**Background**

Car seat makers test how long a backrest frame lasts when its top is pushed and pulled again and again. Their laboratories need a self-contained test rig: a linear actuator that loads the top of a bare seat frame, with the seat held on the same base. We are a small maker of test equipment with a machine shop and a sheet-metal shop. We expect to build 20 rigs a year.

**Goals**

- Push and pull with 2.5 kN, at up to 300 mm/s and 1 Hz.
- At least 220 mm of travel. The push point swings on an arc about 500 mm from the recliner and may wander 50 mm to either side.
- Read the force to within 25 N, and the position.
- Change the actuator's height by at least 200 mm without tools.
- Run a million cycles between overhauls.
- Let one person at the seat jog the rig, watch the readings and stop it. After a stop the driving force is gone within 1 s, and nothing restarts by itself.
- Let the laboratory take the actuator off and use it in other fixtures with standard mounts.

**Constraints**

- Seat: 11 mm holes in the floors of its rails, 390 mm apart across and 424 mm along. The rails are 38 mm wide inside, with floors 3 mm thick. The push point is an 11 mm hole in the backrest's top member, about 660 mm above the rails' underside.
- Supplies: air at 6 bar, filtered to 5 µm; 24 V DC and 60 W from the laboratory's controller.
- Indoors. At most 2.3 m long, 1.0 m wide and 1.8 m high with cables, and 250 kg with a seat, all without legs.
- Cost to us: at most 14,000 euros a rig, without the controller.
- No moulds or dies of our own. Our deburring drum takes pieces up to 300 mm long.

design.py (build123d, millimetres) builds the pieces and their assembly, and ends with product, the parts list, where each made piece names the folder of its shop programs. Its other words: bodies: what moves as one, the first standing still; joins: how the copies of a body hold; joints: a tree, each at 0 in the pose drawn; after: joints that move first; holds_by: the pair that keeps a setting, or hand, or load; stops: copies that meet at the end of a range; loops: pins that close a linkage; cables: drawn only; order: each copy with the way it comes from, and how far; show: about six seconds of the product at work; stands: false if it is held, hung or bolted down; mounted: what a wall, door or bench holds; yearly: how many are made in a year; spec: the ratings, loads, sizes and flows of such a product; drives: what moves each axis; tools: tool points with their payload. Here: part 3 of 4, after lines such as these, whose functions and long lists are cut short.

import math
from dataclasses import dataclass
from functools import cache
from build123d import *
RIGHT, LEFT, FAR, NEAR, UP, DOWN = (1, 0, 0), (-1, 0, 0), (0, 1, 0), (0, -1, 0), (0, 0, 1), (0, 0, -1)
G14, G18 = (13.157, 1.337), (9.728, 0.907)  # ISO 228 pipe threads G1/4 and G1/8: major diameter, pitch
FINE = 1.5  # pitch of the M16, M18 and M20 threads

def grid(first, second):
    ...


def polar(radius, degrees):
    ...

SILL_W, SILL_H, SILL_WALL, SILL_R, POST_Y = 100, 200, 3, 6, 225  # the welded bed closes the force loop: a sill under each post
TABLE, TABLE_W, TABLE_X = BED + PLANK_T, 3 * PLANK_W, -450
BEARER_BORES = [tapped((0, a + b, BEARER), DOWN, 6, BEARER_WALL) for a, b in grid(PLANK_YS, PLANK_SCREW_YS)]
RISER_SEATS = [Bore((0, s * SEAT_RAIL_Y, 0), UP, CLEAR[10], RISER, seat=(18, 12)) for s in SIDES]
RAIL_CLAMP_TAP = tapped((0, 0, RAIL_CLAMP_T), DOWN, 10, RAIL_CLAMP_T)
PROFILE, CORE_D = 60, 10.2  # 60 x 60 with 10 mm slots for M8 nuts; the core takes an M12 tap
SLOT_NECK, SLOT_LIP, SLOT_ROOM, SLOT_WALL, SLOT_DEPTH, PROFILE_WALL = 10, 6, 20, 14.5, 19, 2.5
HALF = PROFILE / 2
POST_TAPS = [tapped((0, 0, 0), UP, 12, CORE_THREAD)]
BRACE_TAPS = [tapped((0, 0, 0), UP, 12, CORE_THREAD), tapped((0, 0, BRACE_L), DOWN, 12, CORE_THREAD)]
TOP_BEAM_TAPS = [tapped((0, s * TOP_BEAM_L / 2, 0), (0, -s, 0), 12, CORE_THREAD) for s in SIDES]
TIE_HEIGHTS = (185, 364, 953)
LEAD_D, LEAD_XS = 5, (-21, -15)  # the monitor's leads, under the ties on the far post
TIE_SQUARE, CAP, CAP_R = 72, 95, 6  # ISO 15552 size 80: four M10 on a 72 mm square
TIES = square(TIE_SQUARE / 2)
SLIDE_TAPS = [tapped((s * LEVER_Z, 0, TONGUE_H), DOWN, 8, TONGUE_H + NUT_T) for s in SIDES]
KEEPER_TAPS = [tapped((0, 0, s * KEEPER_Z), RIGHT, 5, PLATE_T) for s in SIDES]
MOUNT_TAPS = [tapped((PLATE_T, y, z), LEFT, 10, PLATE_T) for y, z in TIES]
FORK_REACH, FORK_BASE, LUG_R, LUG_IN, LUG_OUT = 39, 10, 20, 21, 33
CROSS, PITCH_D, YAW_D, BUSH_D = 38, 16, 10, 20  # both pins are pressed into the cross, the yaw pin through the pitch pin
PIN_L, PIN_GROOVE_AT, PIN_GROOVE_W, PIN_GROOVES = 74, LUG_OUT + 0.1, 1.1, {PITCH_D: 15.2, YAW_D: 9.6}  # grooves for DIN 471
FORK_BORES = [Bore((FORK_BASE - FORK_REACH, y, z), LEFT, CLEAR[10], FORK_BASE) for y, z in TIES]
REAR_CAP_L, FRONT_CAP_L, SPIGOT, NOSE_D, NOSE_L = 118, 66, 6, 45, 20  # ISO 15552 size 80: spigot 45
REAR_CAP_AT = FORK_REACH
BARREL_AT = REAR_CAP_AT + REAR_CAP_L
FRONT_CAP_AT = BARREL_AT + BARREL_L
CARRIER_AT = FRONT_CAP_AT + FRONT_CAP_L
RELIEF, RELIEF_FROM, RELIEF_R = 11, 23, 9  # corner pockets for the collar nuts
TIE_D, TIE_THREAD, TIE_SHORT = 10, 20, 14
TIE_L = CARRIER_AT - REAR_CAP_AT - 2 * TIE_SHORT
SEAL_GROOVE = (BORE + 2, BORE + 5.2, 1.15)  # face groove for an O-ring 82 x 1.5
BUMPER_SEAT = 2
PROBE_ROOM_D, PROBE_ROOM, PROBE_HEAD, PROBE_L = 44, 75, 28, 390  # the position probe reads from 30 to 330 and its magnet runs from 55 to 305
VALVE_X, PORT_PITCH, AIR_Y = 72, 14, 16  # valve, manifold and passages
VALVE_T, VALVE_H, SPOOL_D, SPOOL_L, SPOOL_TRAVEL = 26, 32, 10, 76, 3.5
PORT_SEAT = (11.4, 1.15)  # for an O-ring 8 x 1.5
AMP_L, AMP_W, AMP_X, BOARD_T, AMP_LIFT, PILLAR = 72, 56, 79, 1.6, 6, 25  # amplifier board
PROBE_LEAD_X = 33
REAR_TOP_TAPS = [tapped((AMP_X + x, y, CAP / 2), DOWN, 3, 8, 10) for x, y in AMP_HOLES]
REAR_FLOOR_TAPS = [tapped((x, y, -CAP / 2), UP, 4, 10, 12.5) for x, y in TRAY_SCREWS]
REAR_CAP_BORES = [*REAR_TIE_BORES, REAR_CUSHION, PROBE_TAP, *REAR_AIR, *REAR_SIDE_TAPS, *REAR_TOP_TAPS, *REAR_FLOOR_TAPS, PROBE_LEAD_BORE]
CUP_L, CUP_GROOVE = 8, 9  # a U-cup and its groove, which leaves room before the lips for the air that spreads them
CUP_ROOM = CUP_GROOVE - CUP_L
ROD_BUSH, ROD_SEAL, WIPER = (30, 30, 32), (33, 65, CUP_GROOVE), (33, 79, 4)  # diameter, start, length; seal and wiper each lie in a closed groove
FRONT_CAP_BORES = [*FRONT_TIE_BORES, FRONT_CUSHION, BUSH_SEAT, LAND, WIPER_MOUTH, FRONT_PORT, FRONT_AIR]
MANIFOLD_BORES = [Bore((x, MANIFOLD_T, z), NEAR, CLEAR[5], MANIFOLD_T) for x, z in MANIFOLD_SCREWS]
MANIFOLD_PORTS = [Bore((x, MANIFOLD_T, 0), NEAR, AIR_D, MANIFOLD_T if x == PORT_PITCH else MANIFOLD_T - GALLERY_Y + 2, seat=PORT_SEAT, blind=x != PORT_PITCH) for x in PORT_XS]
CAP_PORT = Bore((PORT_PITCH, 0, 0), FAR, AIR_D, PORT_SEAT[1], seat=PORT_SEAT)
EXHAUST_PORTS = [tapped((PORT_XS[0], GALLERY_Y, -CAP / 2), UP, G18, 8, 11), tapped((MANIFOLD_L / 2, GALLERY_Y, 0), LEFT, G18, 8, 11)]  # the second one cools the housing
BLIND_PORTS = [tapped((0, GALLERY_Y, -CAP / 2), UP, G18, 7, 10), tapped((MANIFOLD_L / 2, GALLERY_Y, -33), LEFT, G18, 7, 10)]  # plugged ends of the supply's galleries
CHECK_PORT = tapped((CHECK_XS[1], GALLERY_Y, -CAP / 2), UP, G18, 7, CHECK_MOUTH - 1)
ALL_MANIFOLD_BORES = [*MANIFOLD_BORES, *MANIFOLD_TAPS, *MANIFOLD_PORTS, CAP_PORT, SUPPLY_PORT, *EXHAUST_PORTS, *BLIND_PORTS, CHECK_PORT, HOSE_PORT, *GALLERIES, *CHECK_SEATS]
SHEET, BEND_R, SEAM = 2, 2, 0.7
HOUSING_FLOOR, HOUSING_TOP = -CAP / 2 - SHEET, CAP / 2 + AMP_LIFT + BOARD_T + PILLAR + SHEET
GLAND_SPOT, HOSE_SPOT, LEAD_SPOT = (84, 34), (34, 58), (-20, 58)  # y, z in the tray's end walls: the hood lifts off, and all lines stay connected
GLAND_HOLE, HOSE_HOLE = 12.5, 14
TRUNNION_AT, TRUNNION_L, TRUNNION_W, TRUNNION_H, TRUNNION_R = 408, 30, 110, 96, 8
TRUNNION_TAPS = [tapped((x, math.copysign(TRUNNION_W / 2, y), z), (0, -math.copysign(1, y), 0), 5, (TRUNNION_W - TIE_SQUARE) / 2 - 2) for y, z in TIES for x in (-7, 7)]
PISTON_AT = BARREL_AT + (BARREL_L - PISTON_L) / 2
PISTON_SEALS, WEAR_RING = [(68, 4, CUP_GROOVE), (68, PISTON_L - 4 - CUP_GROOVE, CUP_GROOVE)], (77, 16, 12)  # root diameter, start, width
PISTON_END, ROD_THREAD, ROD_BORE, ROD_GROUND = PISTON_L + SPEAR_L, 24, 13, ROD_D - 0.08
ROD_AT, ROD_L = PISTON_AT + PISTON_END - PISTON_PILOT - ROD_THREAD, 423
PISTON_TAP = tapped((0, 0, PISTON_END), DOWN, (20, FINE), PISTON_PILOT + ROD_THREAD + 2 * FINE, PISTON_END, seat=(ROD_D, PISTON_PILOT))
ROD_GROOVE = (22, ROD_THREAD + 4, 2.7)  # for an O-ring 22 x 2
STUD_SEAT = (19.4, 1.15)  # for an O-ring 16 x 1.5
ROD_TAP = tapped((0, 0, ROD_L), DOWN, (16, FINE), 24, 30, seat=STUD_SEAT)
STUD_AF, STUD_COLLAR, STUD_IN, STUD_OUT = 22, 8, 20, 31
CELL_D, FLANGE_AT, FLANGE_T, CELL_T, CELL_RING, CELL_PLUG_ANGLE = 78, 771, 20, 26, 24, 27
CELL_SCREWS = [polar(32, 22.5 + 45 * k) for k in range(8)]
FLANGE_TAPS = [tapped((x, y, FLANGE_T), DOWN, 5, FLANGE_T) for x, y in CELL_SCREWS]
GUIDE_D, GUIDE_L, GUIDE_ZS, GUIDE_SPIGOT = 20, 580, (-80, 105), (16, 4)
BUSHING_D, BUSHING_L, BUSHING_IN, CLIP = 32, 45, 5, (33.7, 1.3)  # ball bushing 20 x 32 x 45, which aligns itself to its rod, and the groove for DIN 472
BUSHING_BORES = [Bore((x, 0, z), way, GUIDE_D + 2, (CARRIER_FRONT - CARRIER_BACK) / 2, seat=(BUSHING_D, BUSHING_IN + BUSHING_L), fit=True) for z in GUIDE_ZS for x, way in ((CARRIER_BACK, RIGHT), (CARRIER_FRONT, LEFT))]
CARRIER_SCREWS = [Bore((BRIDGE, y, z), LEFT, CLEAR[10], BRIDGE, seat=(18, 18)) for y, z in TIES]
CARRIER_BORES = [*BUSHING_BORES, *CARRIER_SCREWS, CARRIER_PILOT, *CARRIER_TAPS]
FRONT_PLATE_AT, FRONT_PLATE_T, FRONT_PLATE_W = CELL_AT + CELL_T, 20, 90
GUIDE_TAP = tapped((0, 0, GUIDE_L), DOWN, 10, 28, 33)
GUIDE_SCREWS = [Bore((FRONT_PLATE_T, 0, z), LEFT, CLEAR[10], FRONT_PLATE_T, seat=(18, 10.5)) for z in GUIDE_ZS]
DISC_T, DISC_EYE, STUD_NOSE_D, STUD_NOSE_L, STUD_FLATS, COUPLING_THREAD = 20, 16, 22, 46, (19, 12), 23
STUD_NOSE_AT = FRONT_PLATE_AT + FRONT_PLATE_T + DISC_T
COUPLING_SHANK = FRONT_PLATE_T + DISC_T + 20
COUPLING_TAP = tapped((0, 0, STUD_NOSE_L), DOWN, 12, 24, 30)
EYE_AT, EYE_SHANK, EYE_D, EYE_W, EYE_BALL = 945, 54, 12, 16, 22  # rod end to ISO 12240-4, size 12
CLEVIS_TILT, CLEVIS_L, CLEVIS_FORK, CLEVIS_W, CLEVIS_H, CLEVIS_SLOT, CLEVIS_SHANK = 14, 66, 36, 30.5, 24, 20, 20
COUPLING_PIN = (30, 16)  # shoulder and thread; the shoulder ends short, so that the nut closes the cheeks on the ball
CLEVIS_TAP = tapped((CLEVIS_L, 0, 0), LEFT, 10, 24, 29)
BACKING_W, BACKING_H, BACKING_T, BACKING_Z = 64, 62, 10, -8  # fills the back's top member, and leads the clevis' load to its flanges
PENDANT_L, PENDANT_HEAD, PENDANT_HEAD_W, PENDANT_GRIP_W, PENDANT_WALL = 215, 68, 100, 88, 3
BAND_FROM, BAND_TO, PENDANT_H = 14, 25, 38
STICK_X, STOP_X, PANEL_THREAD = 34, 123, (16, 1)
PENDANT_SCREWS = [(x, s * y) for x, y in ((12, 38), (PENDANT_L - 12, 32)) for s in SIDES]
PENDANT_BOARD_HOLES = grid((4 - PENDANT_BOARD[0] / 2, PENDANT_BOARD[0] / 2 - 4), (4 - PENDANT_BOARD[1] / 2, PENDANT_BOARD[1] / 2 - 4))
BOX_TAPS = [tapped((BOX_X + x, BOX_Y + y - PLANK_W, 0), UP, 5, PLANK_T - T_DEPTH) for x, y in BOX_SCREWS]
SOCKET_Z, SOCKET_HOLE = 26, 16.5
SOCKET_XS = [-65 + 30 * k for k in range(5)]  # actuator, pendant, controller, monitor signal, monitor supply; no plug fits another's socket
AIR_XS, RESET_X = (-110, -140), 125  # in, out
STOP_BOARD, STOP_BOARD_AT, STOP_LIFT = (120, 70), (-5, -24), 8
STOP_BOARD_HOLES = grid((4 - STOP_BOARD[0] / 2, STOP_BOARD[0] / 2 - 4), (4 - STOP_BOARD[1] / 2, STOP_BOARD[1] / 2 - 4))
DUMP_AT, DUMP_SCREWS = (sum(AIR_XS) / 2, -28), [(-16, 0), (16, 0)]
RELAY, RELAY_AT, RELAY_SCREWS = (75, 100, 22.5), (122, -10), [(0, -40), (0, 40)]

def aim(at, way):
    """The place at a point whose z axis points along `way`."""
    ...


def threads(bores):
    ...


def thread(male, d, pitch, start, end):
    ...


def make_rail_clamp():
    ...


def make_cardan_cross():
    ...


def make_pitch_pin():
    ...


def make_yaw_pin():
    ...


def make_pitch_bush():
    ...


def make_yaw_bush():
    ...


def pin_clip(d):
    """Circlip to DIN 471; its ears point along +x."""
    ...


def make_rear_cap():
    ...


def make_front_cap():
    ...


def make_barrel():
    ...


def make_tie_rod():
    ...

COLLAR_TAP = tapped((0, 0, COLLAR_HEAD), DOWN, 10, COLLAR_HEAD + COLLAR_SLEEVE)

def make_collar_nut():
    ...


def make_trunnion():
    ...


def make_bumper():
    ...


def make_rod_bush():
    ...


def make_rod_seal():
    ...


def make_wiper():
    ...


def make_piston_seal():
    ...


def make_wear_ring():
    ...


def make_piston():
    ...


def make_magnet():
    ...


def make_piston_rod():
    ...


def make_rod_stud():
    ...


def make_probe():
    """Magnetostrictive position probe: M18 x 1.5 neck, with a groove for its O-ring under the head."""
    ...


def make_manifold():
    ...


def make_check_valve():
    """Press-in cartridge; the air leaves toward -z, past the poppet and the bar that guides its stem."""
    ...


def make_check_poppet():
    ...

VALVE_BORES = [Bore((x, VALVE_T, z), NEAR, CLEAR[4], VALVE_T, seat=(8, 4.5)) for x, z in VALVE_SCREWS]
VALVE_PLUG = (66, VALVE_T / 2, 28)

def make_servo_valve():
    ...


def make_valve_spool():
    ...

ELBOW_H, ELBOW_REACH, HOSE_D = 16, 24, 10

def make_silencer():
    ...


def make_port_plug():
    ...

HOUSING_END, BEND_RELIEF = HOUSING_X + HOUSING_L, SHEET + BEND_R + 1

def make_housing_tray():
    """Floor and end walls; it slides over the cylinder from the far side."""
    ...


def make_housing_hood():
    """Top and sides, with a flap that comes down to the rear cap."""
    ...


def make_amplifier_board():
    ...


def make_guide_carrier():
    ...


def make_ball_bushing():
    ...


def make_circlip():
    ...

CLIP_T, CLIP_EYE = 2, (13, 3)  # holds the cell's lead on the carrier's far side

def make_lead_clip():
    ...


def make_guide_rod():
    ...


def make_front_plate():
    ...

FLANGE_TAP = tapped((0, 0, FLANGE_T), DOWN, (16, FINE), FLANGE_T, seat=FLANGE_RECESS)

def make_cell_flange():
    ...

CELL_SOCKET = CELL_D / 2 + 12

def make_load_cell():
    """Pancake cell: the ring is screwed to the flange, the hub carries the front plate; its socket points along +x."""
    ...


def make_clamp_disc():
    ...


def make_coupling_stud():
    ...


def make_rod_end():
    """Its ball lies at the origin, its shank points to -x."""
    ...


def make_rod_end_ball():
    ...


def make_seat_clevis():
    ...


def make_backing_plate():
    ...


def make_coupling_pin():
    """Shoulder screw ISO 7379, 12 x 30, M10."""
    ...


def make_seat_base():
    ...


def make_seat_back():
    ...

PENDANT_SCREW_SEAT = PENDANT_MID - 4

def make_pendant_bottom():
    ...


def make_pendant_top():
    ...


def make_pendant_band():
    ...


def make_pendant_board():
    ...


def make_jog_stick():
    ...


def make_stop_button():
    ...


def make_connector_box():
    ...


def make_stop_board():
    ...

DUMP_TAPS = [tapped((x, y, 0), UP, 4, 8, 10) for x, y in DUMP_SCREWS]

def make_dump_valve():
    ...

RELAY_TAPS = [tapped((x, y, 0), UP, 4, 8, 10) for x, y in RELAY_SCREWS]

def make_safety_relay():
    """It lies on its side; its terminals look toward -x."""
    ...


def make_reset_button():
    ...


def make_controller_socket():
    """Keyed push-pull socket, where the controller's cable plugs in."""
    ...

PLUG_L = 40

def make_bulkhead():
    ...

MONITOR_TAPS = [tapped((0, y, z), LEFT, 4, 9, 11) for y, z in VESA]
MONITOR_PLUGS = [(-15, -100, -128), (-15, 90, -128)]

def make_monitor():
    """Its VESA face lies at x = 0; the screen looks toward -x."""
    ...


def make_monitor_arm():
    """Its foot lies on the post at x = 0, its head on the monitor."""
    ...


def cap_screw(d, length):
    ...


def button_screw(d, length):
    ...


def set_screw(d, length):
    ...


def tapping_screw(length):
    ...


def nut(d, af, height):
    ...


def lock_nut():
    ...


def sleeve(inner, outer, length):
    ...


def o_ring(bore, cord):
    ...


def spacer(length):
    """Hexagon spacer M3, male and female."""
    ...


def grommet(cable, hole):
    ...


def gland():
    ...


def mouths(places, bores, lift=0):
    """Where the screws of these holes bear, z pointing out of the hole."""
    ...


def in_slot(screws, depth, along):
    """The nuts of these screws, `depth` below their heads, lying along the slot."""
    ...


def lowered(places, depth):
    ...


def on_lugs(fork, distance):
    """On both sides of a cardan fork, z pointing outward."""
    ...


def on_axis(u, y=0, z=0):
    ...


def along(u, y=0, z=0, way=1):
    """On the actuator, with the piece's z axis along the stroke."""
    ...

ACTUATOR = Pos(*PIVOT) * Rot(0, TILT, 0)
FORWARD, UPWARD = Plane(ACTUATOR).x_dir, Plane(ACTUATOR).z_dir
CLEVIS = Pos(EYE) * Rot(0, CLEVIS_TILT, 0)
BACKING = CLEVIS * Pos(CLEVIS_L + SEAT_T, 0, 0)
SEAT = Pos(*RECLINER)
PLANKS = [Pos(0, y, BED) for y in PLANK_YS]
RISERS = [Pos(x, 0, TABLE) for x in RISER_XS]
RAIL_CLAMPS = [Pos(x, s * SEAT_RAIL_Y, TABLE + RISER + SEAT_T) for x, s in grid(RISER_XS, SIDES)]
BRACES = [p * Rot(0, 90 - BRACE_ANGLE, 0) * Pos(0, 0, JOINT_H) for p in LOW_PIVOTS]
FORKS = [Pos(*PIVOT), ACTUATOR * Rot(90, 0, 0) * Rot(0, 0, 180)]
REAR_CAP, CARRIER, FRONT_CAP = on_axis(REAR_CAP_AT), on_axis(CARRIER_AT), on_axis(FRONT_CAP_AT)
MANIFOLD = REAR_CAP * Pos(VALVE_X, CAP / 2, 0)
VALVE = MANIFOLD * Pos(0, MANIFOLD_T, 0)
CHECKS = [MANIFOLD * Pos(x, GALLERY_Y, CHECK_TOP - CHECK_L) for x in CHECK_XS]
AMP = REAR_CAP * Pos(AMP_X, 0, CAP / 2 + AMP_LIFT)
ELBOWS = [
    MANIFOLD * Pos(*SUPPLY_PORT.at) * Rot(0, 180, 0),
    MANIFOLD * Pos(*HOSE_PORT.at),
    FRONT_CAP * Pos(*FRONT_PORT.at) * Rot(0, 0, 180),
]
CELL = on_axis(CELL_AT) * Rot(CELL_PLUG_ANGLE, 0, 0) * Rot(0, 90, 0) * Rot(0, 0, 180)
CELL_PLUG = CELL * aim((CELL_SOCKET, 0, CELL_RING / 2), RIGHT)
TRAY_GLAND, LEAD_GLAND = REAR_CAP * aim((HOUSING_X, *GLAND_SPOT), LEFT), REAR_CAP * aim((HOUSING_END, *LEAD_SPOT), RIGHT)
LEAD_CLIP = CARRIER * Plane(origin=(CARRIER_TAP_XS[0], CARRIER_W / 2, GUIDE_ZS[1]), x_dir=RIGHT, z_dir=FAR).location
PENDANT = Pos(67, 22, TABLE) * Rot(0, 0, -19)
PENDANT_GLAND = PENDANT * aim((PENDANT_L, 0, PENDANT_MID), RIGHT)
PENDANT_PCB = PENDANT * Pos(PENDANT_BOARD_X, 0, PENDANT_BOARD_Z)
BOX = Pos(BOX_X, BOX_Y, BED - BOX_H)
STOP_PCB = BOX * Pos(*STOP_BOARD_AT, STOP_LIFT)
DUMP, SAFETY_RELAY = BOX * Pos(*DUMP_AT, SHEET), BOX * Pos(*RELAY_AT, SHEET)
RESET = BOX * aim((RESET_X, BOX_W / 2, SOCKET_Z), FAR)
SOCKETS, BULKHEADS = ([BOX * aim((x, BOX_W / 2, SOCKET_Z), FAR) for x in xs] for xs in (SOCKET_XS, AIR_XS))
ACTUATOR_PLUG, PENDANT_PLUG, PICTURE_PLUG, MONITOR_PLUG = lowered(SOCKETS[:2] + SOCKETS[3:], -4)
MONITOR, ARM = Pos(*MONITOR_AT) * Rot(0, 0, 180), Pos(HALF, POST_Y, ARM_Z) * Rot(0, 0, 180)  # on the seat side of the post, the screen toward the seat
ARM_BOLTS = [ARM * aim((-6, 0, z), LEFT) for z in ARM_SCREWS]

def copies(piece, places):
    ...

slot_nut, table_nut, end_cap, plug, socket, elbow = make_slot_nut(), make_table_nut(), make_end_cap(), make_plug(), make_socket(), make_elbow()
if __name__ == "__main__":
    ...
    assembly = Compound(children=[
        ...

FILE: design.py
        *copies(make_pitch_bush(), on_lugs(FORKS[0], LUG_IN)),  # Pitch bush
        *copies(make_yaw_bush(), on_lugs(FORKS[1], LUG_IN)),  # Yaw bush
        *copies(cap_screw(10, 25), mouths(FORKS[:1], FORK_BORES)),  # Fixed fork screw
        *copies(cap_screw(10, 20), mouths(FORKS[1:], FORK_BORES)),  # Cap fork screw
        ACTUATOR * make_cardan_cross(),  # Cardan cross-1
        ACTUATOR * Plane(origin=(0, 0, 0), x_dir=UP, z_dir=FAR).location * make_pitch_pin(),  # Pitch pin-1
        ACTUATOR * make_yaw_pin(),  # Yaw pin-1
        *copies(pin_clip(PITCH_D), on_lugs(ACTUATOR, PIN_GROOVE_AT + 0.05)),  # Pitch clip
        *copies(pin_clip(YAW_D), on_lugs(FORKS[1], PIN_GROOVE_AT + 0.05)),  # Yaw clip

        REAR_CAP * make_rear_cap(),  # Rear cap-1
        along(BARREL_AT) * make_barrel(),  # Barrel-1
        FRONT_CAP * make_front_cap(),  # Front cap-1
        *copies(o_ring(SEAL_GROOVE[0], 1.5), [along(BARREL_AT - SEAL_GROOVE[2] / 2), along(FRONT_CAP_AT + SEAL_GROOVE[2] / 2)]),  # Barrel seal
        *copies(make_bumper(), [along(BARREL_AT + SPIGOT - BUMPER_SEAT), along(FRONT_CAP_AT - SPIGOT + BUMPER_SEAT, way=-1)]),  # Bumper
        *copies(make_tie_rod(), [along(REAR_CAP_AT + TIE_SHORT, y, z) for y, z in TIES]),  # Tie rod
        *copies(make_collar_nut(), [along(u, y, z, way) for u, way in ((REAR_CAP_AT + RELIEF, -1), (CARRIER_AT - RELIEF, 1)) for y, z in TIES]),  # Collar nut
        on_axis(TRUNNION_AT) * make_trunnion(),  # Trunnion-1
        *copies(set_screw(5, 12), mouths([on_axis(TRUNNION_AT)], TRUNNION_TAPS, 12 - (TRUNNION_W - TIE_SQUARE - TIE_D) / 2)),  # Trunnion screw
        along(FRONT_CAP_AT + ROD_BUSH[1]) * make_rod_bush(),  # Rod bush-1
        along(FRONT_CAP_AT + ROD_SEAL[1] + CUP_ROOM) * make_rod_seal(),  # Rod seal-1
        along(FRONT_CAP_AT + WIPER[1]) * make_wiper(),  # Wiper-1
        along(REAR_CAP_AT + PROBE_ROOM) * make_probe(),  # Position probe-1
        along(REAR_CAP_AT + PROBE_ROOM - 0.75) * o_ring(20, 2),  # Probe seal-1
        MANIFOLD * make_manifold(),  # Manifold-1
        *copies(cap_screw(5, 35), mouths([MANIFOLD], MANIFOLD_BORES)),  # Manifold screw
        *copies(o_ring(8, 1.5), mouths([MANIFOLD], [CAP_PORT, *MANIFOLD_PORTS], PORT_SEAT[1] / 2)),  # Port seal
        VALVE * make_servo_valve(),  # Servo valve-1
        VALVE * aim((0, VALVE_T / 2, 0), RIGHT) * make_valve_spool(),  # Valve spool-1
        *copies(cap_screw(4, 30), mouths([VALVE], VALVE_BORES)),  # Valve screw
        *copies(elbow, ELBOWS),  # Elbow
        *copies(make_silencer(), mouths([MANIFOLD], EXHAUST_PORTS)),  # Silencer
        *copies(make_port_plug(), mouths([MANIFOLD], [*BLIND_PORTS, CHECK_PORT])),  # Port plug
        *copies(make_check_valve(), CHECKS),  # Check valve
        *copies(make_check_poppet(), CHECKS),  # Check poppet
        *copies(spacer(AMP_LIFT), mouths([REAR_CAP], REAR_TOP_TAPS)),  # Board spacer
        AMP * make_amplifier_board(),  # Amplifier board-1
        *copies(spacer(PILLAR), mouths([REAR_CAP], REAR_TOP_TAPS, AMP_LIFT + BOARD_T)),  # Hood pillar
        REAR_CAP * make_housing_tray(),  # Housing tray-1
        *copies(button_screw(4, 10), mouths([REAR_CAP], REAR_FLOOR_TAPS, SHEET)),  # Tray screw
        REAR_CAP * make_housing_hood(),  # Housing hood-1
        *copies(button_screw(3, 8), mouths([REAR_CAP], REAR_TOP_TAPS, HOUSING_TOP - CAP / 2)),  # Hood screw
        *copies(gland(), [TRAY_GLAND, PENDANT_GLAND]),  # Gland
        LEAD_GLAND * gland(),  # Lead gland-1
        *copies(nut(12, 17, 4), lowered([TRAY_GLAND, LEAD_GLAND], SHEET + 4) + lowered([PENDANT_GLAND], PENDANT_WALL + 4)),  # Gland nut
        REAR_CAP * aim((HOUSING_END, *HOSE_SPOT), LEFT) * grommet(HOSE_D, HOSE_HOLE),  # Hose grommet-1
        CARRIER * make_guide_carrier(),  # Guide carrier-1
        *copies(cap_screw(10, 40), mouths([CARRIER], CARRIER_SCREWS)),  # Carrier screw
        *copies(make_ball_bushing(), mouths([CARRIER], BUSHING_BORES)),  # Ball bushing
        *copies(make_circlip(), mouths([CARRIER], BUSHING_BORES, BUSHING_L)),  # Circlip
        LEAD_CLIP * make_lead_clip(),  # Lead clip-1
        LEAD_CLIP * Pos(0, 0, CLIP_T) * cap_screw(8, 12),  # Clip screw-1

        along(PISTON_AT) * make_piston(),  # Piston-1
        *copies(make_piston_seal(), [along(PISTON_AT + PISTON_SEALS[0][1] + CUP_ROOM), along(PISTON_AT + PISTON_SEALS[1][1] + CUP_L, way=-1)]),  # Piston seal
        along(PISTON_AT + WEAR_RING[1]) * make_wear_ring(),  # Wear ring-1
        along(PISTON_AT) * make_magnet(),  # Position magnet-1
        along(ROD_AT) * make_piston_rod(),  # Piston rod-1
        along(ROD_AT + ROD_GROOVE[1] + ROD_GROOVE[2] / 2) * o_ring(ROD_GROOVE[0], 2),  # Piston O-ring-1
        along(ROD_AT + ROD_L - STUD_SEAT[1] / 2) * o_ring(16, 1.5),  # Stud seal-1
        along(ROD_AT + ROD_L) * make_rod_stud(),  # Rod stud-1
        along(FLANGE_AT - 8) * nut(16, 24, 8),  # Rod nut-1
        CELL * Pos(0, 0, -FLANGE_T) * Rot(0, 0, -135) * make_cell_flange(),  # Cell flange-1
        CELL * make_load_cell(),  # Load cell-1
        *copies(cap_screw(5, 35), [CELL * Pos(x, y, CELL_RING - 5.5) for x, y in CELL_SCREWS]),  # Cell screw
        CELL_PLUG * plug,  # Cell plug-1
        on_axis(FRONT_PLATE_AT) * make_front_plate(),  # Front plate-1
        *copies(make_guide_rod(), [along(FRONT_PLATE_AT + GUIDE_SPIGOT[1] - GUIDE_L, 0, z) for z in GUIDE_ZS]),  # Guide rod
        *copies(cap_screw(10, 30), mouths([on_axis(FRONT_PLATE_AT)], GUIDE_SCREWS)),  # Guide screw
        along(STUD_NOSE_AT - DISC_T) * make_clamp_disc(),  # Clamp disc-1
        along(STUD_NOSE_AT) * make_coupling_stud(),  # Coupling stud-1
        along(STUD_NOSE_AT + STUD_NOSE_L) * nut(12, 18, 6),  # Rod end nut-1

        on_axis(EYE_AT) * make_rod_end(),  # Rod end-1

        CLEVIS * make_rod_end_ball(),  # Rod end ball-1
        CLEVIS * make_seat_clevis(),  # Seat clevis-1
        CLEVIS * aim((0, CLEVIS_W / 2, 0), FAR) * make_coupling_pin(),  # Coupling pin-1
        CLEVIS * aim((0, -CLEVIS_W / 2, 0), NEAR) * lock_nut(),  # Coupling nut-1
        BACKING * make_backing_plate(),  # Backing plate-1
        BACKING * aim((BACKING_T, 0, 0), RIGHT) * sleeve(10.5, 20, 2),  # Clevis washer-1
        BACKING * aim((BACKING_T + 2, 0, 0), RIGHT) * cap_screw(10, 35),  # Clevis screw-1
        SEAT * make_seat_back(),  # Seat back-1
        SEAT * make_seat_base(),  # Seat base-1
        *copies(make_rail_clamp(), RAIL_CLAMPS),  # Rail clamp
        *copies(cap_screw(10, 45), mouths(RISERS, RISER_SEATS)),  # Seat screw

        PENDANT * make_pendant_bottom(),  # Pendant bottom-1
        PENDANT * make_pendant_band(),  # Pendant band-1
        PENDANT * make_pendant_top(),  # Pendant top-1
        PENDANT_PCB * make_pendant_board(),  # Pendant board-1
        *copies(tapping_screw(9.5), [PENDANT_PCB * Pos(x, y, BOARD_T) for x, y in PENDANT_BOARD_HOLES]),  # Pendant board screw
        *copies(tapping_screw(13), [PENDANT * aim((x, y, PENDANT_SCREW_SEAT), DOWN) for x, y in PENDANT_SCREWS]),  # Pendant screw
        PENDANT * Pos(STICK_X, 0, PENDANT_H) * make_jog_stick(),  # Jog stick-1
        PENDANT * Pos(STOP_X, 0, PENDANT_H - 0.5) * make_stop_button(),  # Stop button-1
        *copies(nut(16, 19, 4), [PENDANT * Pos(x, 0, PENDANT_H - PENDANT_WALL - 4) for x in (STICK_X, STOP_X)] + lowered([RESET], SHEET + 4)),  # Switch nut

        BOX * make_connector_box(),  # Connector box-1
        *copies(cap_screw(5, 10), mouths(PLANKS[2:], BOX_TAPS, SHEET)),  # Box screw
        *copies(sleeve(3, 4.2, STOP_LIFT), [STOP_PCB * Pos(x, y, -STOP_LIFT) for x, y in STOP_BOARD_HOLES]),  # Standoff
        STOP_PCB * make_stop_board(),  # Stop board-1
        *copies(cap_screw(3, 6), [STOP_PCB * Pos(x, y, BOARD_T) for x, y in STOP_BOARD_HOLES]),  # Stop board screw
        DUMP * make_dump_valve(),  # Dump valve-1
        *copies(button_screw(4, 8), mouths([DUMP], DUMP_TAPS, SHEET)),  # Dump valve screw
        SAFETY_RELAY * make_safety_relay(),  # Safety relay-1
        *copies(button_screw(4, 8), mouths([SAFETY_RELAY], RELAY_TAPS, SHEET)),  # Relay screw
        RESET * make_reset_button(),  # Reset button-1
        SOCKETS[0] * socket,  # Socket-1
        SOCKETS[1] * socket,  # Pendant socket-1
        SOCKETS[2] * make_controller_socket(),  # Controller socket-1
        SOCKETS[3] * socket,  # Picture socket-1
        SOCKETS[4] * socket,  # Monitor socket-1
        *copies(make_bulkhead(), BULKHEADS),  # Bulkhead
        *copies(nut(16, 19, 4), lowered(SOCKETS + BULKHEADS, SHEET + 4)),  # Panel nut
        ACTUATOR_PLUG * plug,  # Plug-1
        PENDANT_PLUG * plug,  # Pendant plug-1
        PICTURE_PLUG * plug,  # Picture plug-1
        MONITOR_PLUG * plug,  # Monitor plug-1

        ARM * make_monitor_arm(),  # Monitor arm-1
        *copies(cap_screw(8, 20), ARM_BOLTS),  # Arm screw
        *copies(slot_nut, in_slot(ARM_BOLTS, 6 + SLOT_LIP, UP)),  # Arm nut
        MONITOR * make_monitor(),  # Monitor-1
        *copies(cap_screw(4, 10), mouths([MONITOR], MONITOR_TAPS, 3)),  # Monitor screw
    ])


# ================================================================ cables and hoses
# Rails: 24 V DC, 3 A, from the controller through the controller socket and the stop board's fuse; 24 V switched, 1.3 A, behind the safety relay and the stop board's enable relay;
#   10 V, 15 mA, from the amplifier board's reference for the bridge; 5 V, 10 mA, from the pendant board for the jog stick. Air: 6 bar at Bulkhead-1.
# Setpoint, force, position and jog each run as a pair to a differential input, and the valve has its own return: no load current flows in a signal's reference.
# Servo valve (24 V switched, 1.1 A at most): amplifier board J4, valve lead; actuator cable from Socket-1. The setpoint is -10 to 10 V; at 0 V or an open wire the valve is shut.
# Dump valve (24 V switched, 0.2 A): stop board J4. Without power it vents the supply hose, and both chambers empty into it through their check valves.
# Load cell (700 ohm bridge): amplifier board J2, cell lead. Position probe (24 V, 80 mA, 0 to 10 V): amplifier board J3, probe lead.
# Stop button (two opening contacts, each in a loop of its own from the safety relay, which finds a short between them): pendant board J3. Jog stick: J2; pendant cable to stop board J3.
# Safety relay (24 V, 80 mA): stop board J6. After a stop or a loss of power it stays off until the reset button (J7) is pressed and let go, which counts only while the enable relay is off;
#   the valves then wait for the controller's enable, which it also takes away at its force and travel limits.
# Monitor: 24 V at 0.8 A and its signal, each through its own socket. There is no brake and no fan.
# No two headers of one board take the same plug: each has its own JST series (PH, XH, VH) or number of poles.
AMP_HEADERS = {"J1": (-8, 21), "J2": (19, -15), "J3": (-19, -15), "J4": (22, 12)}
STOP_HEADERS = {"J1": (2, 27), "J2": (-35, 27), "J3": (-24, 14), "J4": (-50, 0), "J5": (40, 27), "J6": (36, -14), "J7": (48, 14)}
PENDANT_HEADERS = {"J1": (0, 12), "J2": (-6, -2), "J3": (-4, -14)}
HEADER_TOP = BOARD_T + 7


def spot(body, place, point, way=None):
    """A station of a cable, given in the coordinates of `place`."""
    at = (place * Pos(*point)).position
    return body, at, way and ((place * Pos(*point) * Pos(*way)).position - at).normalized()


def fixed(point, way=None):
    """A station whose height counts from the table."""
    return spot("frame", Pos(0, 0, TABLE), point, way)


def carried(point, way=None, body="cylinder"):
    return spot(body, ACTUATOR, point, way)


def header(body, place, at, way):
    return spot(body, place, (*at, HEADER_TOP), way)


def cable(d, finish, *stations):
    through = []
    for k, (body, at, way) in enumerate(stations):
        if way is None:
            way = ((at - stations[k - 1][1]).normalized() + (stations[k + 1][1] - at).normalized()).normalized()
        through.append([body, [round(v, 2) for v in at], [round(v, 3) for v in way]])
    return {"d": d, "finish": finish, "through": through}


def over_the_edge(union, radius):
    """From a union on the connector box, up and over the table's far edge."""
    x, y, z = union.position + (0, 19, -TABLE)
    return [spot("frame", union, (0, 0, 5), UP), fixed((x, y, z), FAR), fixed((x, y + radius, z + radius), UP), fixed((x, y, z + 2 * radius), NEAR)]


def under_the_edge(x, plug, sag, radius=34):
    """Over the table's far edge at x, and in a hanging bight to a plug on the connector box."""
    end, y, z = plug.position + (0, PLUG_L, -TABLE)
    return [fixed((x, y - radius, 18), FAR), fixed((x, y, 18 - radius), DOWN), fixed(((x + end) / 2, y + radius / 2, z - sag), RIGHT), fixed((end, y + radius, z - radius), UP), spot("frame", plug, (0, 0, PLUG_L), DOWN)]


def backward(stations):
    return [(body, at, -way) for body, at, way in reversed(stations)]


def spiral(points, radius, pitch):
    """Stations of a wrap that winds round the line through these points."""
    line = Spline(*points)
    count = int(4 * line.length / pitch)
    stations = []
    for k in range(count + 1):
        plane = Plane(origin=line @ (k / count), x_dir=(line % (k / count)).cross(Vector(FAR)), z_dir=line % (k / count))
        stations.append(spot("frame", Pos(0, 0, TABLE) * plane.location, (*polar(radius, 90 * k), 0), (*polar(radius, 90 * k + 90), pitch / math.tau)))
    return stations


HOSE_RUN = [(92, 284, 182), (60, 282, 238), (38, 281, 301), (29, 281, 390), (46, 282, 485), (72, 286, 560)]
COIL_AT, COIL_R, COIL_TURNS = (368, 78), (96, 128), 4
COIL = [fixed((COIL_AT[0] + (COIL_R[0] + 7 * (k // 6 % 2)) * math.cos(a), COIL_AT[1] + (COIL_R[1] + 7 * (k // 6 % 2)) * math.sin(a), 4.5 + 0.8 * k)) for k in range(6 * COIL_TURNS - 3) for a in [math.radians(280 + 60 * k)]]
TRAY_FRONT = REAR_CAP_AT + HOUSING_END
HOSE_HEIGHT, LEAD_Y = CAP / 2 + ELBOW_H, POST_Y + HALF + LEAD_D / 2
CABLES = [
    # air: union to dump valve and back, supply hose to the manifold with its wrap, hose to the front chamber
    *(cable(HOSE_D, "blue plastic", spot("frame", union, (0, 0, -5), DOWN), spot("frame", DUMP, (x - DUMP_AT[0], 23, SOCKET_Z - SHEET), NEAR)) for union, x in zip(BULKHEADS, AIR_XS)),
    cable(HOSE_D, "black rubber", *over_the_edge(BULKHEADS[1], 47), fixed((138, 324, 86)), *map(fixed, HOSE_RUN),
          carried((36, 75, -108)), spot("cylinder", ELBOWS[0], (ELBOW_REACH + 6, 0, ELBOW_H), LEFT), spot("cylinder", ELBOWS[0], (ELBOW_REACH - 12, 0, ELBOW_H), LEFT)),
    cable(3, "white plastic", *spiral(HOSE_RUN, 7, 26)),
    cable(HOSE_D, "black rubber", spot("cylinder", ELBOWS[1], (ELBOW_REACH - 12, 0, ELBOW_H), RIGHT), spot("cylinder", ELBOWS[1], (ELBOW_REACH + 2, 0, ELBOW_H), RIGHT),
          carried((TRAY_FRONT - 8, *HOSE_SPOT), RIGHT), carried((TRAY_FRONT + 8, *HOSE_SPOT), RIGHT), carried((320, 8, HOSE_HEIGHT - 4)), carried((TRUNNION_AT, 0, HOSE_HEIGHT), RIGHT),
          spot("cylinder", ELBOWS[2], (ELBOW_REACH - 12, 0, ELBOW_H), LEFT)),
    # actuator cable, with a loop on the table for the height; the leads from the amplifier board, the cell's with a bight behind the carrier for the stroke
    # (the crimp contacts go into their housings after a lead has passed its gland)
    cable(6, "light grey plastic", *backward(under_the_edge(90, ACTUATOR_PLUG, 80)), fixed((112, 340, 14), (1, -0.7, -0.1)), fixed((200, 322, 12), RIGHT), fixed((240, 318, 54), UP), fixed((150, 310, 180)), fixed((112, 300, 340)), fixed((116, 288, 520)),
          carried((-14, 100, -6), (0, -0.3, 1)), spot("cylinder", TRAY_GLAND, (0, 0, 26), DOWN), spot("cylinder", TRAY_GLAND, (0, 0, -9), DOWN), carried((104, 76, 56), (0.6, -0.7, 0.7)), carried((111, 46, 69), NEAR),
          header("cylinder", AMP, AMP_HEADERS["J1"], (0, -1, -0.5))),
    cable(4, "black rubber", spot("rod", CELL_PLUG, (0, 0, PLUG_L), UP), carried((782, -46, 112), (-1, 0.6, 0.3), "rod"), carried((754, 26, 122), (-0.4, 1, 0.1), "rod"), carried((722, 74, 126), (-1, 0.5, 0), "rod"),
          carried((632, 104, 104), (-1, 0, -0.6)), carried((598, 100, 10), DOWN), carried((578, 90, -66), LEFT), carried((556, 74, 10), UP), spot("cylinder", LEAD_CLIP, (14, *CLIP_EYE), LEFT), spot("cylinder", LEAD_CLIP, (-14, *CLIP_EYE), LEFT),
          carried((440, 56, 72), (-1, -0.5, -0.2)), carried((370, 0, 72), (-1, -0.7, -0.1)), carried((290, -20, 60), LEFT), spot("cylinder", LEAD_GLAND, (0, 0, 26), DOWN), spot("cylinder", LEAD_GLAND, (0, 0, -10), DOWN),
          header("cylinder", AMP, AMP_HEADERS["J2"], (-1, 0.2, -0.1))),
    cable(3, "black rubber", spot("cylinder", REAR_CAP, (PROBE_ROOM - PROBE_HEAD, 0, 0), LEFT), spot("cylinder", REAR_CAP, (PROBE_LEAD_X, 0, 16), UP), spot("cylinder", REAR_CAP, (PROBE_LEAD_X, 0, 54), UP),
          spot("cylinder", REAR_CAP, (PROBE_LEAD_X + 14, -7, 68), (1, -0.5, 0)), header("cylinder", AMP, AMP_HEADERS["J3"], (1, -0.5, -0.8))),
    cable(4, "grey plastic", spot("cylinder", VALVE, VALVE_PLUG, UP), spot("cylinder", VALVE, (VALVE_PLUG[0], VALVE_PLUG[1], 52), UP), carried((163, 64, 73), (-0.5, -1, 0)), header("cylinder", AMP, AMP_HEADERS["J4"], (-0.4, -1, -0.4))),
    # pendant
    cable(6, "light grey plastic", header("frame", PENDANT_PCB, PENDANT_HEADERS["J1"], (1, -0.4, 0.1)), spot("frame", PENDANT_GLAND, (0, 0, -10), UP), spot("frame", PENDANT_GLAND, (0, 0, 24), UP),
          *COIL, fixed((286, 274, 6)), fixed((170, 290, 6)), fixed((80, 336, 8)), *under_the_edge(60, PENDANT_PLUG, 100)),
    cable(2, "red plastic", spot("frame", PENDANT, (STOP_X, 0, PENDANT_H - 14.5), DOWN), spot("frame", PENDANT, (STOP_X + 10, -3, 15), (1, -0.3, 0.1)), header("frame", PENDANT_PCB, PENDANT_HEADERS["J3"], (1, -0.3, 0))),
    cable(2, "black plastic", spot("frame", PENDANT, (STICK_X, 0, PENDANT_H - 14), DOWN), spot("frame", PENDANT, (STICK_X + 14, 3, 11), RIGHT), spot("frame", PENDANT, (STOP_X, 10, 14), RIGHT), header("frame", PENDANT_PCB, PENDANT_HEADERS["J2"], (1, -0.3, 0))),
    # monitor leads, tied to the far post
    *(cable(LEAD_D, "black rubber", spot("frame", MONITOR, start, DOWN), fixed(low), fixed(high), fixed((x + 65, LEAD_Y + 2, 970 - 5 * x), (-1, 0.5, -0.8)), fixed((x, LEAD_Y, TIE_HEIGHTS[-1] + 5), DOWN), fixed((x, LEAD_Y, TIE_HEIGHTS[0] - 10), DOWN),
            fixed((x, 310, 60)), *under_the_edge(x, plug, sag))
      for start, low, high, x, plug, sag in zip(MONITOR_PLUGS, ((160, 132, 991), (168, -30, 991)), ((104, 178, 1178), (80, 180, 1126)), LEAD_XS, (MONITOR_PLUG, PICTURE_PLUG), (140, 120))),
    # inside the connector box
    *(cable(4, "grey plastic", spot("frame", SOCKETS[k], (0, 0, -12), DOWN), header("frame", STOP_PCB, STOP_HEADERS[name], (0, -1, -0.5))) for k, name in ((0, "J2"), (1, "J3"), (2, "J1"), (4, "J5"))),
    cable(3, "grey plastic", spot("frame", SOCKETS[3], (0, 0, -12), DOWN), spot("frame", SOCKETS[3], (0, 0, -20), DOWN), spot("frame", BOX, (SOCKET_XS[3] - 15, 29, SOCKET_Z + 5), LEFT), spot("frame", SOCKETS[2], (0, 0, -12), UP)),
    cable(2, "red plastic", spot("frame", DUMP, (48, 8, 24), RIGHT), header("frame", STOP_PCB, STOP_HEADERS["J4"], (1, -0.2, -0.8))),
    cable(4, "yellow plastic", spot("frame", SAFETY_RELAY, (-RELAY[0] / 2, -26, 17), LEFT), spot("frame", SAFETY_RELAY, (-RELAY[0] / 2 - 30, -27, 21), LEFT), header("frame", STOP_PCB, STOP_HEADERS["J6"], (-1, 0, -0.5))),
    cable(2, "blue plastic", spot("frame", RESET, (0, 0, -14), DOWN), spot("frame", BOX, (RESET_X - 24, 32, SOCKET_Z + 6), (-1, -0.4, 0)), header("frame", STOP_PCB, STOP_HEADERS["J7"], (-1, -1, -0.8))),
]

# ================================================================ product
SILVER, ANODISED, DARK, GREEN, STEEL = "aluminium", "#3a3d42 anodised aluminium", "#3a3d42 paint", "#5fbf35 paint", "stainless steel"
AL_6061, AL_6063, AL_5052, STAINLESS, PIN_STEEL = "aluminium 6061-T6", "aluminium 6063-T6", "aluminium 5052-H32", "stainless steel 303", "alloy steel 42CrMo4"
OILED_BRONZE = "sintered bronze"


def made(name, material, finish, planned=(), **more):
    return {name: {"folder": name.lower().replace(" ", "_"), "material": material, "finish": finish, **({"threads": list(planned)} if planned else {}), **more}}


def unit(name, finish, material, grams, *listed, **more):
    return {"bought": name, "finish": finish, "material": material, "grams": grams, **({"threads": list(listed)} if listed else {}), **more}


def standard(name, *pieces):
    return {piece: {"bought": name, "finish": "zinc steel"} for piece in pieces}


def seal(name):
    return {"bought": name, "finish": "black rubber", "material": "rubber NBR"}


def some(name, *numbers):
    return [f"{name}-{k}" for k in numbers]


def run(name, last, first=1):
    return some(name, *range(first, last + 1))


def one(*names):
    return [f"{name}-1" for name in names]


def put(names, way=None, travel=40, **more):
    return {"put": names, **({"from": [round(v, 5) for v in Vector(way)], "travel": travel} if way is not None else {}), **more}


def group(name, *steps):
    return {"group": name, "steps": list(steps)}


def pairs(name, first, second, ways, travel=40):
    """The same copies from two opposite sides."""
    return [put(some(name, *first), -Vector(ways), travel), put(some(name, *second), ways, travel)]


def out_of(place):
    return Plane(place).z_dir


LEVER_TURN = 50
LEVER_ENDS = [(185, "Crossbeam-1"), (71.5, "Beam cap-1"), (191.5, "Beam cap-2"), (65.4, "Crossbeam-1")]  # a handle can be lifted and reset to turn on
LEVERS_OPEN = {f"clamp {k}": LEVER_TURN for k in range(1, 5)}
BACKWARD, DOWNWARD = -FORWARD, -UPWARD
UP_BRACE, CLEVIS_WAY = out_of(BRACES[0]), Plane(CLEVIS).x_dir
AIR_INLET = (ELBOWS[0] * Pos(ELBOW_REACH - 2, 0, ELBOW_H)).position
CHAMBERS = [on_axis(BARREL_AT + 20, AIR_Y).position, (ELBOWS[1] * Pos(0, 0, ELBOW_H / 2)).position]  # the rear one, and the hose to the front one
SLOT_NUT = unit("slot nut M8 for a 10 mm slot", "zinc steel", "steel", 19, thread(False, 8, 1.25, 4, -7))
END_CAP = unit("end cap 60 x 60 for slotted profile", "#34373c plastic", "PA6", 12)
CODINGS = {"Plug": "A-coded, 12 poles, 30 V 1.5 A", "Pendant plug": "A-coded, 8 poles, 30 V 2 A", "Picture plug": "D-coded, 4 poles, 60 V 4 A", "Monitor plug": "T-coded, 4 poles, 63 V 12 A", "Cell plug": "A-coded, 5 poles, 60 V 4 A"}
SOCKET_OF = {"Plug": "Socket", "Pendant plug": "Pendant socket", "Picture plug": "Picture socket", "Monitor plug": "Monitor socket"}
CHECK_NAME = "press-in check valve cartridge 8 x 14, opens at 0.1 bar, 16 bar"
VALVE_NAME = "5/3 pneumatic servo valve with moving-coil motor, 24 V 1.1 A, 0 to 10 V, 1400 l/min, 10 bar"
ROD_END_NAME, SEAT_NAME = "rod end M12, ISO 12240-4, PTFE liner", "car seat frame with recliner and slide rails"
SPACER_THREADS = lambda length: (thread(True, 3, 0.5, 0, -6), thread(False, 3, 0.5, length, length - min(length - 1, 8)))

product = {
    "name": "Servo-pneumatic seat test rig, 2.5 kN",
    "yearly": 20,
    "pieces": {
        **made("Sill", "mild steel S235", DARK),
        **made("Bearer", "mild steel S235", DARK, threads(BEARER_BORES)),
        **made("Plank", AL_6063, SILVER),
        **made("Far plank", AL_6063, SILVER, threads(BOX_TAPS)),
        **made("Seat riser", AL_6061, ANODISED),
        **made("Rail clamp", "steel C45", "blackened steel", threads([RAIL_CLAMP_TAP])),
        **made("Foot plate", AL_6061, ANODISED),
        **made("Base rail", AL_6063, SILVER),
        **made("Post", AL_6063, SILVER, threads(POST_TAPS)),
        **made("Top beam", AL_6063, SILVER, threads(TOP_BEAM_TAPS)),
        **made("Brace", AL_6063, SILVER, threads(BRACE_TAPS)),
        **made("Crossbeam", AL_6063, SILVER),
        **made("Clamp plate", AL_6061, ANODISED, threads(KEEPER_TAPS)),
        **made("Slide block", "steel C45", "zinc steel", threads(SLIDE_TAPS)),
        **made("Mount plate", AL_6061, ANODISED, threads(MOUNT_TAPS)),
        **made("Cardan fork", "aluminium 7075-T6", SILVER),
        **made("Cardan cross", "steel C45", "zinc steel"),
        **made("Pitch pin", PIN_STEEL, "steel"),
        **made("Yaw pin", PIN_STEEL, "steel"),
        **made("Pitch bush", OILED_BRONZE, "bronze"),
        **made("Yaw bush", OILED_BRONZE, "bronze"),
        **made("Rear cap", AL_6061, GREEN, threads(REAR_CAP_BORES)),
        **made("Front cap", AL_6061, GREEN, threads(FRONT_CAP_BORES)),
        **made("Barrel", AL_6061, "#1c2fa8 anodised aluminium"),
        **made("Bumper", "rubber NBR", "black rubber"),
        **made("Tie rod", STAINLESS, STEEL, [thread(True, 10, 1.5, 0, TIE_THREAD), thread(True, 10, 1.5, TIE_L, TIE_L - TIE_THREAD)]),
        **made("Collar nut", STAINLESS, STEEL, threads([COLLAR_TAP])),
        **made("Trunnion", AL_6061, SILVER, threads(TRUNNION_TAPS)),
        **made("Rod bush", "phosphor bronze", "bronze"),
        **made("Manifold", AL_6061, SILVER, threads(ALL_MANIFOLD_BORES)),
        **made("Housing tray", AL_5052, GREEN),
        **made("Housing hood", AL_5052, GREEN),
        **made("Amplifier board", "FR4", "green plastic"),
        **made("Guide carrier", AL_6061, "#2c2d30 anodised aluminium", threads(CARRIER_BORES)),
        **made("Piston", AL_6061, SILVER, threads([PISTON_TAP])),
        **made("Piston rod", "steel C45", "chrome", [thread(True, 20, FINE, 0, ROD_THREAD - 2 * FINE), *threads([ROD_TAP])]),
        **made("Rod stud", STAINLESS, STEEL, [thread(True, 16, FINE, -STUD_IN, -2 * FINE), thread(True, 16, FINE, STUD_COLLAR + STUD_OUT, STUD_COLLAR + 2 * FINE)]),
        **made("Cell flange", STAINLESS, STEEL, threads([FLANGE_TAP, *FLANGE_TAPS])),
        **made("Front plate", AL_6061, ANODISED),
        **made("Guide rod", "hardened shaft steel", "chrome", threads([GUIDE_TAP])),
        **made("Clamp disc", "steel C45", "blackened steel"),
        **made("Coupling stud", STAINLESS, STEEL, [thread(True, 16, FINE, -COUPLING_SHANK, COUPLING_THREAD - COUPLING_SHANK), *threads([COUPLING_TAP])]),
        **made("Seat clevis", "steel C45", "blackened steel", threads([CLEVIS_TAP])),
        **made("Backing plate", "steel C45", "blackened steel"),
        **made("Pendant bottom", "PA12", GREEN),
        **made("Pendant band", "PA12", "#1d4f9c paint"),
        **made("Pendant top", "PA12", GREEN),
        **made("Pendant board", "FR4", "green plastic"),
        **made("Connector box", AL_5052, DARK),
        **made("Stop board", "FR4", "green plastic"),

        **standard("ISO4762 M3x6", "Stop board screw"),
        **standard("ISO4762 M4x10", "Monitor screw"),
        **standard("ISO4762 M4x30", "Valve screw"),
        **standard("ISO4762 M5x10", "Box screw"),
        **standard("ISO4762 M5x35", "Manifold screw", "Cell screw"),
        **standard("ISO4762 M8x12", "Clip screw"),
        **standard("ISO4762 M8x20", "Arm screw"),
        **standard("ISO4762 M8x25", "Table screw", "Joint foot screw"),
        **standard("ISO4762 M8x30", "Mount screw"),
        **standard("ISO4762 M8x50", "Riser screw"),
        **standard("ISO4762 M10x20", "Cap fork screw"),
        **standard("ISO4762 M10x25", "Fixed fork screw"),
        **standard("ISO4762 M10x30", "Guide screw"),
        **standard("ISO4762 M10x35", "Clevis screw"),
        **standard("ISO4762 M10x40", "Carrier screw"),
        **standard("ISO4762 M10x45", "Seat screw"),
        **standard("ISO4762 M12x35", "Brace screw"),
        **standard("ISO4762 M12x65", "Core screw"),
        **standard("ISO10642 M8x30", "Foot screw", "Clamp plate screw"),
        **standard("ISO7380 M3x8", "Hood screw"),
        **standard("ISO7380 M4x8", "Dump valve screw", "Relay screw"),
        **standard("ISO7380 M4x10", "Tray screw"),
        **standard("ISO7380 M6x12", "Plank screw"),
        **standard("ISO4026 M5x12", "Trunnion screw"),
        **standard("ISO4026 M8x16", "Stop screw"),
        **standard("TAPPING 2.9x9.5", "Pendant board screw"),
        **standard("TAPPING 2.9x13", "Pendant screw"),
        **standard("ISO7089 M8", "Mount washer"),
        **standard("ISO7089 M10", "Clevis washer"),
        **standard("ISO4035 M12", "Rod end nut"),
        **standard("ISO4035 M16x1.5", "Rod nut"),
        **standard("ISO7040 M10", "Coupling nut"),
        **standard("STANDOFF M3x8", "Standoff"),
        **standard("GLAND M12", "Gland"),
        "Lead gland": {"bought": "GLAND M12", "finish": "black plastic"},
        **{name: SLOT_NUT for name in ("Foot nut", "Joint nut", "Height stop", "Beam nut", "Arm nut")},
        "End cap": END_CAP, "Beam cap": END_CAP,
        "Sill cap": unit("ribbed insert for 200 x 100 x 3 tube", "#34373c plastic", "HDPE", 77),
        "Bearer cap": unit("ribbed insert for 60 x 60 x 6 tube", "#34373c plastic", "HDPE", 16),
        **{name: unit(f"M12 cable plug, {coding}", "nickel", "brass", 22, thread(False, 12, 1, 0, 9)) for name, coding in CODINGS.items()},
        **{name: unit(f"M12 panel socket, {CODINGS[mate]}", "nickel", "brass", 20, thread(True, 16, FINE, 0, -12), thread(True, 12, 1, 4, 13)) for mate, name in SOCKET_OF.items()},
        "Table nut": unit("T-nut M8 for an 8 mm slot", "zinc steel", "steel", 14, thread(False, 8, 1.25, 3, -6)),
        "Joint fork": unit("swivel joint for 60 x 60 profile, outer half", "#8d9598 paint", "aluminium A380", 170),
        "Joint eye": unit("swivel joint for 60 x 60 profile, inner half", "#8d9598 paint", "aluminium A380", 175),
        "Joint bolt": unit("sleeve bolt 12 x 56, M8, flat head", "blackened steel", "steel", 47, thread(False, 8, 1.25, 4 - PROFILE, 28 - PROFILE)),
        "Joint screw": unit("flat head screw M8 x 20 for a sleeve bolt", "blackened steel", "steel", 15, thread(True, 8, 1.25, 0, -20)),
        "Clamp lever": unit("adjustable clamp lever M8 x 30", "#2a2a2c paint", "zinc", 85, thread(True, 8, 1.25, 0, -30)),
        "Keeper screw": unit("shoulder screw ISO 7379, 6 x 12, M5", "blackened steel", "steel", 7, thread(True, 5, 0.8, 0, -9.5)),
        "Cable tie": unit("cable tie 7.6 x 300", "black plastic", "PA6", 3),
        "Barrel seal": seal("ORING 82x1.5"), "Probe seal": seal("ORING 20x2"), "Port seal": seal("ORING 8x1.5"),
        "Piston O-ring": seal("ORING 22x2"), "Stud seal": seal("ORING 16x1.5"),
        "Hose grommet": seal("rubber grommet 10 x 14"),
        "Rod seal": unit("pneumatic rod seal, U-cup 25 x 33 x 8", "green rubber", "rubber NBR", 3),
        "Wiper": unit("snap-in rod wiper 25 x 33 x 4/7", "green rubber", "rubber NBR", 2),
        "Piston seal": unit("pneumatic piston seal, U-cup 80 x 68 x 8", "black rubber", "rubber NBR", 10),
        "Wear ring": unit("PTFE guide band 12 x 1.5 for bore 80", "#8a5a2b plastic", "PTFE", 10, flexible=True),
        "Position probe": unit("magnetostrictive position probe 300 mm, 24 V 2 W, 0 to 10 V", STEEL, "stainless steel 304", 280, thread(True, 18, FINE, 0, 16)),
        "Position magnet": unit("ring magnet 32 x 13.5 x 8 for the position probe", "black plastic", "ferrite", 14),
        "Servo valve": unit(VALVE_NAME, SILVER, "aluminium", 330),
        "Valve spool": unit(VALVE_NAME, "steel", "stainless steel 420", 20),
        "Check valve": unit(CHECK_NAME, STEEL, "stainless steel 304", 2.5),
        "Check poppet": unit(CHECK_NAME, STEEL, "stainless steel 304", 0.4),
        "Elbow": unit("push-in elbow G1/4 for 10 mm hose, with sealing ring", "black plastic", "brass", 28, thread(True, *G14, 0, -8)),
        "Silencer": unit("flat sintered silencer G1/8", "brass", "sintered bronze", 7, thread(True, *G18, 0, -6)),
        "Port plug": unit("flush plug G1/8 with sealant coating", "nickel", "brass", 2.5, thread(True, *G18, 0, -5)),
        "Lead clip": unit("P-clip for a 4 mm cable, M8 hole", "black plastic", "PA6", 2),
        "Board spacer": unit("hexagon spacer M3 x 6, male and female", "nickel", "brass", 1.5, *SPACER_THREADS(AMP_LIFT)),
        "Hood pillar": unit("hexagon spacer M3 x 25, male and female", "nickel", "brass", 5, *SPACER_THREADS(PILLAR)),
        "Gland nut": unit("gland lock nut M12 x 1.5", "grey plastic", "PA6", 1, thread(False, 12, 1.5, 0, 4)),
        "Ball bushing": unit("self-aligning linear ball bushing 20 x 32 x 45, 0.5 degrees, sealed", "steel", "bearing steel 100Cr6", 100),
        "Circlip": unit("circlip DIN 472, 32 x 1.2", "blackened steel", "spring steel", 2.5, flexible=True),
        "Pitch clip": unit("circlip DIN 471, 16 x 1", "blackened steel", "spring steel", 0.7, flexible=True),
        "Yaw clip": unit("circlip DIN 471, 10 x 1", "blackened steel", "spring steel", 0.3, flexible=True),
        "Load cell": unit("fatigue-rated pancake load cell 5 kN, 700 ohm, 2 mV/V, 10 V", GREEN, "stainless steel 420", 720, thread(False, 16, FINE, CELL_T, 0),
                          {"male": True, "d": 12, "pitch": 1, "from": [CELL_SOCKET, 0, CELL_RING / 2], "to": [CELL_SOCKET + 9, 0, CELL_RING / 2]}),
        "Rod end": unit(ROD_END_NAME, "zinc steel", "steel", 85, {"male": True, "d": EYE_D, "pitch": 1.75, "from": [-EYE_SHANK, 0, 0], "to": [33 - EYE_SHANK, 0, 0]}),
        "Rod end ball": unit(ROD_END_NAME, "steel", "bearing steel 100Cr6", 25),
        "Coupling pin": unit("shoulder screw ISO 7379, 12 x 30, M10, hardened and ground", "steel", "steel", 50, thread(True, 10, 1.5, -COUPLING_PIN[0], -sum(COUPLING_PIN))),
        "Seat base": unit(SEAT_NAME, "#151618 paint", "steel", 9500, prop=True),
        "Seat back": unit(SEAT_NAME, "#151618 paint", "steel", 4500, prop=True),
        "Jog stick": unit("one-axis Hall jog stick 5 V, M16 bush", "black rubber", "PA6", 18, thread(True, *PANEL_THREAD, 0, -14)),
        "Stop button": unit("latching stop button, two opening contacts 24 V 1 A, M16 bush", "#a8281e plastic", "PA6", 10, thread(True, *PANEL_THREAD, 0, -14)),
        "Switch nut": unit("panel nut M16 x 1", "nickel", "brass", 4, thread(False, *PANEL_THREAD, 0, 4)),
        "Dump valve": unit("3/2 soft-start dump valve 24 V 4.8 W, 10 bar, with silencer", SILVER, "aluminium", 260, *threads(DUMP_TAPS)),
        "Safety relay": unit("two-channel safety relay 24 V 2 W, cross-fault detection, monitored reset, force-guided contacts 6 A", "yellow plastic", "PA6", 170, *threads(RELAY_TAPS)),
        "Reset button": unit("push button, one closing contact 24 V 1 A, M16 bush", "#1d4f9c plastic", "PA6", 8, thread(True, *PANEL_THREAD, 0, -14)),
        "Controller socket": unit("push-pull panel socket, 16 poles, keyed, 60 V 5 A", "nickel", "brass", 25, thread(True, 16, FINE, 0, -12)),
        "Bulkhead": unit("push-in bulkhead union for 10 mm hose", "nickel", "brass", 30, thread(True, 16, FINE, 0, -14)),
        "Panel nut": unit("lock nut M16 x 1.5", "nickel", "brass", 4, thread(False, 16, FINE, 0, 4)),
        "Monitor": unit("22 inch monitor 24 V 20 W, VESA 100", "#1d1e20 plastic", "ABS", 3000, *threads(MONITOR_TAPS)),
        "Monitor arm": unit("two-link monitor arm for slotted profile, VESA 100", "#232426 paint", "aluminium A380", 1200),
    },
    "bodies": {
        "frame": [],
        "crossbeam": one("Crossbeam", "Mount plate", "Cardan fork") + run("Beam cap", 2) + run("Clamp plate", 2) + run("Clamp plate screw", 4) + run("Beam nut", 6) + run("Slide block", 2) + run("Keeper screw", 4)
        + run("Mount screw", 2) + run("Mount washer", 2) + run("Pitch bush", 2) + run("Fixed fork screw", 4),
        **{f"lever {k}": some("Clamp lever", k) for k in range(1, 5)},
        "cross": one("Cardan cross", "Pitch pin", "Yaw pin") + run("Pitch clip", 2) + run("Yaw clip", 2),
        "cylinder": one("Rear cap", "Barrel", "Front cap", "Trunnion", "Rod bush", "Rod seal", "Wiper", "Position probe", "Probe seal", "Manifold", "Servo valve", "Amplifier board", "Housing tray", "Housing hood",
                        "Hose grommet", "Guide carrier", "Lead clip", "Clip screw", "Gland", "Lead gland") + run("Gland nut", 2) + some("Cardan fork", 2) + run("Yaw bush", 2) + run("Cap fork screw", 4) + run("Barrel seal", 2) + run("Bumper", 2)
        + run("Tie rod", 4) + run("Collar nut", 8) + run("Trunnion screw", 8) + run("Manifold screw", 4) + run("Port seal", 6) + run("Valve screw", 2) + run("Elbow", 3) + run("Silencer", 2) + run("Port plug", 3) + run("Board spacer", 4)
        + run("Hood pillar", 4) + run("Tray screw", 4) + run("Hood screw", 4) + run("Carrier screw", 4) + run("Ball bushing", 4) + run("Circlip", 4) + run("Check valve", 2),
        "spool": one("Valve spool"),
        **{f"poppet {k}": some("Check poppet", k) for k in (1, 2)},
        "rod": one("Piston", "Wear ring", "Position magnet", "Piston rod", "Piston O-ring", "Stud seal", "Rod stud", "Rod nut", "Cell flange", "Load cell", "Cell plug", "Front plate", "Clamp disc", "Coupling stud", "Rod end nut", "Rod end")
        + run("Piston seal", 2) + run("Cell screw", 8) + run("Guide rod", 2) + run("Guide screw", 2),
        "backrest": one("Seat back", "Seat clevis", "Rod end ball", "Coupling pin", "Coupling nut", "Backing plate", "Clevis washer", "Clevis screw"),
    },

    "joins": [
        # MAG seams along both edges of each bearer; the bed is tapped and coated after welding
        *([bearer, sill, "weld"] for bearer, sill in grid(run("Bearer", 5), run("Sill", 2))),
        *([cap, tube, "press"] for name, count in (("Sill", 2), ("Bearer", 5)) for cap, tube in zip(run(f"{name} cap", 2 * count), 2 * run(name, count))),
        *([pin, "Cardan cross-1", "press"] for pin in one("Pitch pin", "Yaw pin")),
        *([cartridge, "Manifold-1", "press"] for cartridge in run("Check valve", 2)),
        *([f"End cap-{k + 1}", bar, "press"] for k, bar in enumerate(2 * run("Base rail", 2) + run("Post", 2))),
        *([cap, "Crossbeam-1", "press"] for cap in run("Beam cap", 2)),
        *([tie, "Post-2", "tie"] for tie in run("Cable tie", 3)),
        *([bush, fork, "glue"] for name, fork in zip(("Pitch bush", "Yaw bush"), run("Cardan fork", 2)) for bush in run(name, 2)),
        *([stud, "Connector box-1", "press"] for stud in run("Standoff", 4)),
        ["Rod bush-1", "Front cap-1", "glue"],
        # The bushes are set in retaining compound. All threads of the force path take threadlocker; only these two are listed
        ["Piston rod-1", "Piston-1", "glue"], ["Rod stud-1", "Piston rod-1", "glue"],
        ["Bumper-1", "Rear cap-1", "glue"], ["Bumper-2", "Front cap-1", "glue"], ["Position magnet-1", "Piston-1", "glue"],
        ["Pendant bottom-1", "Plank-2", "rests"],
    ],
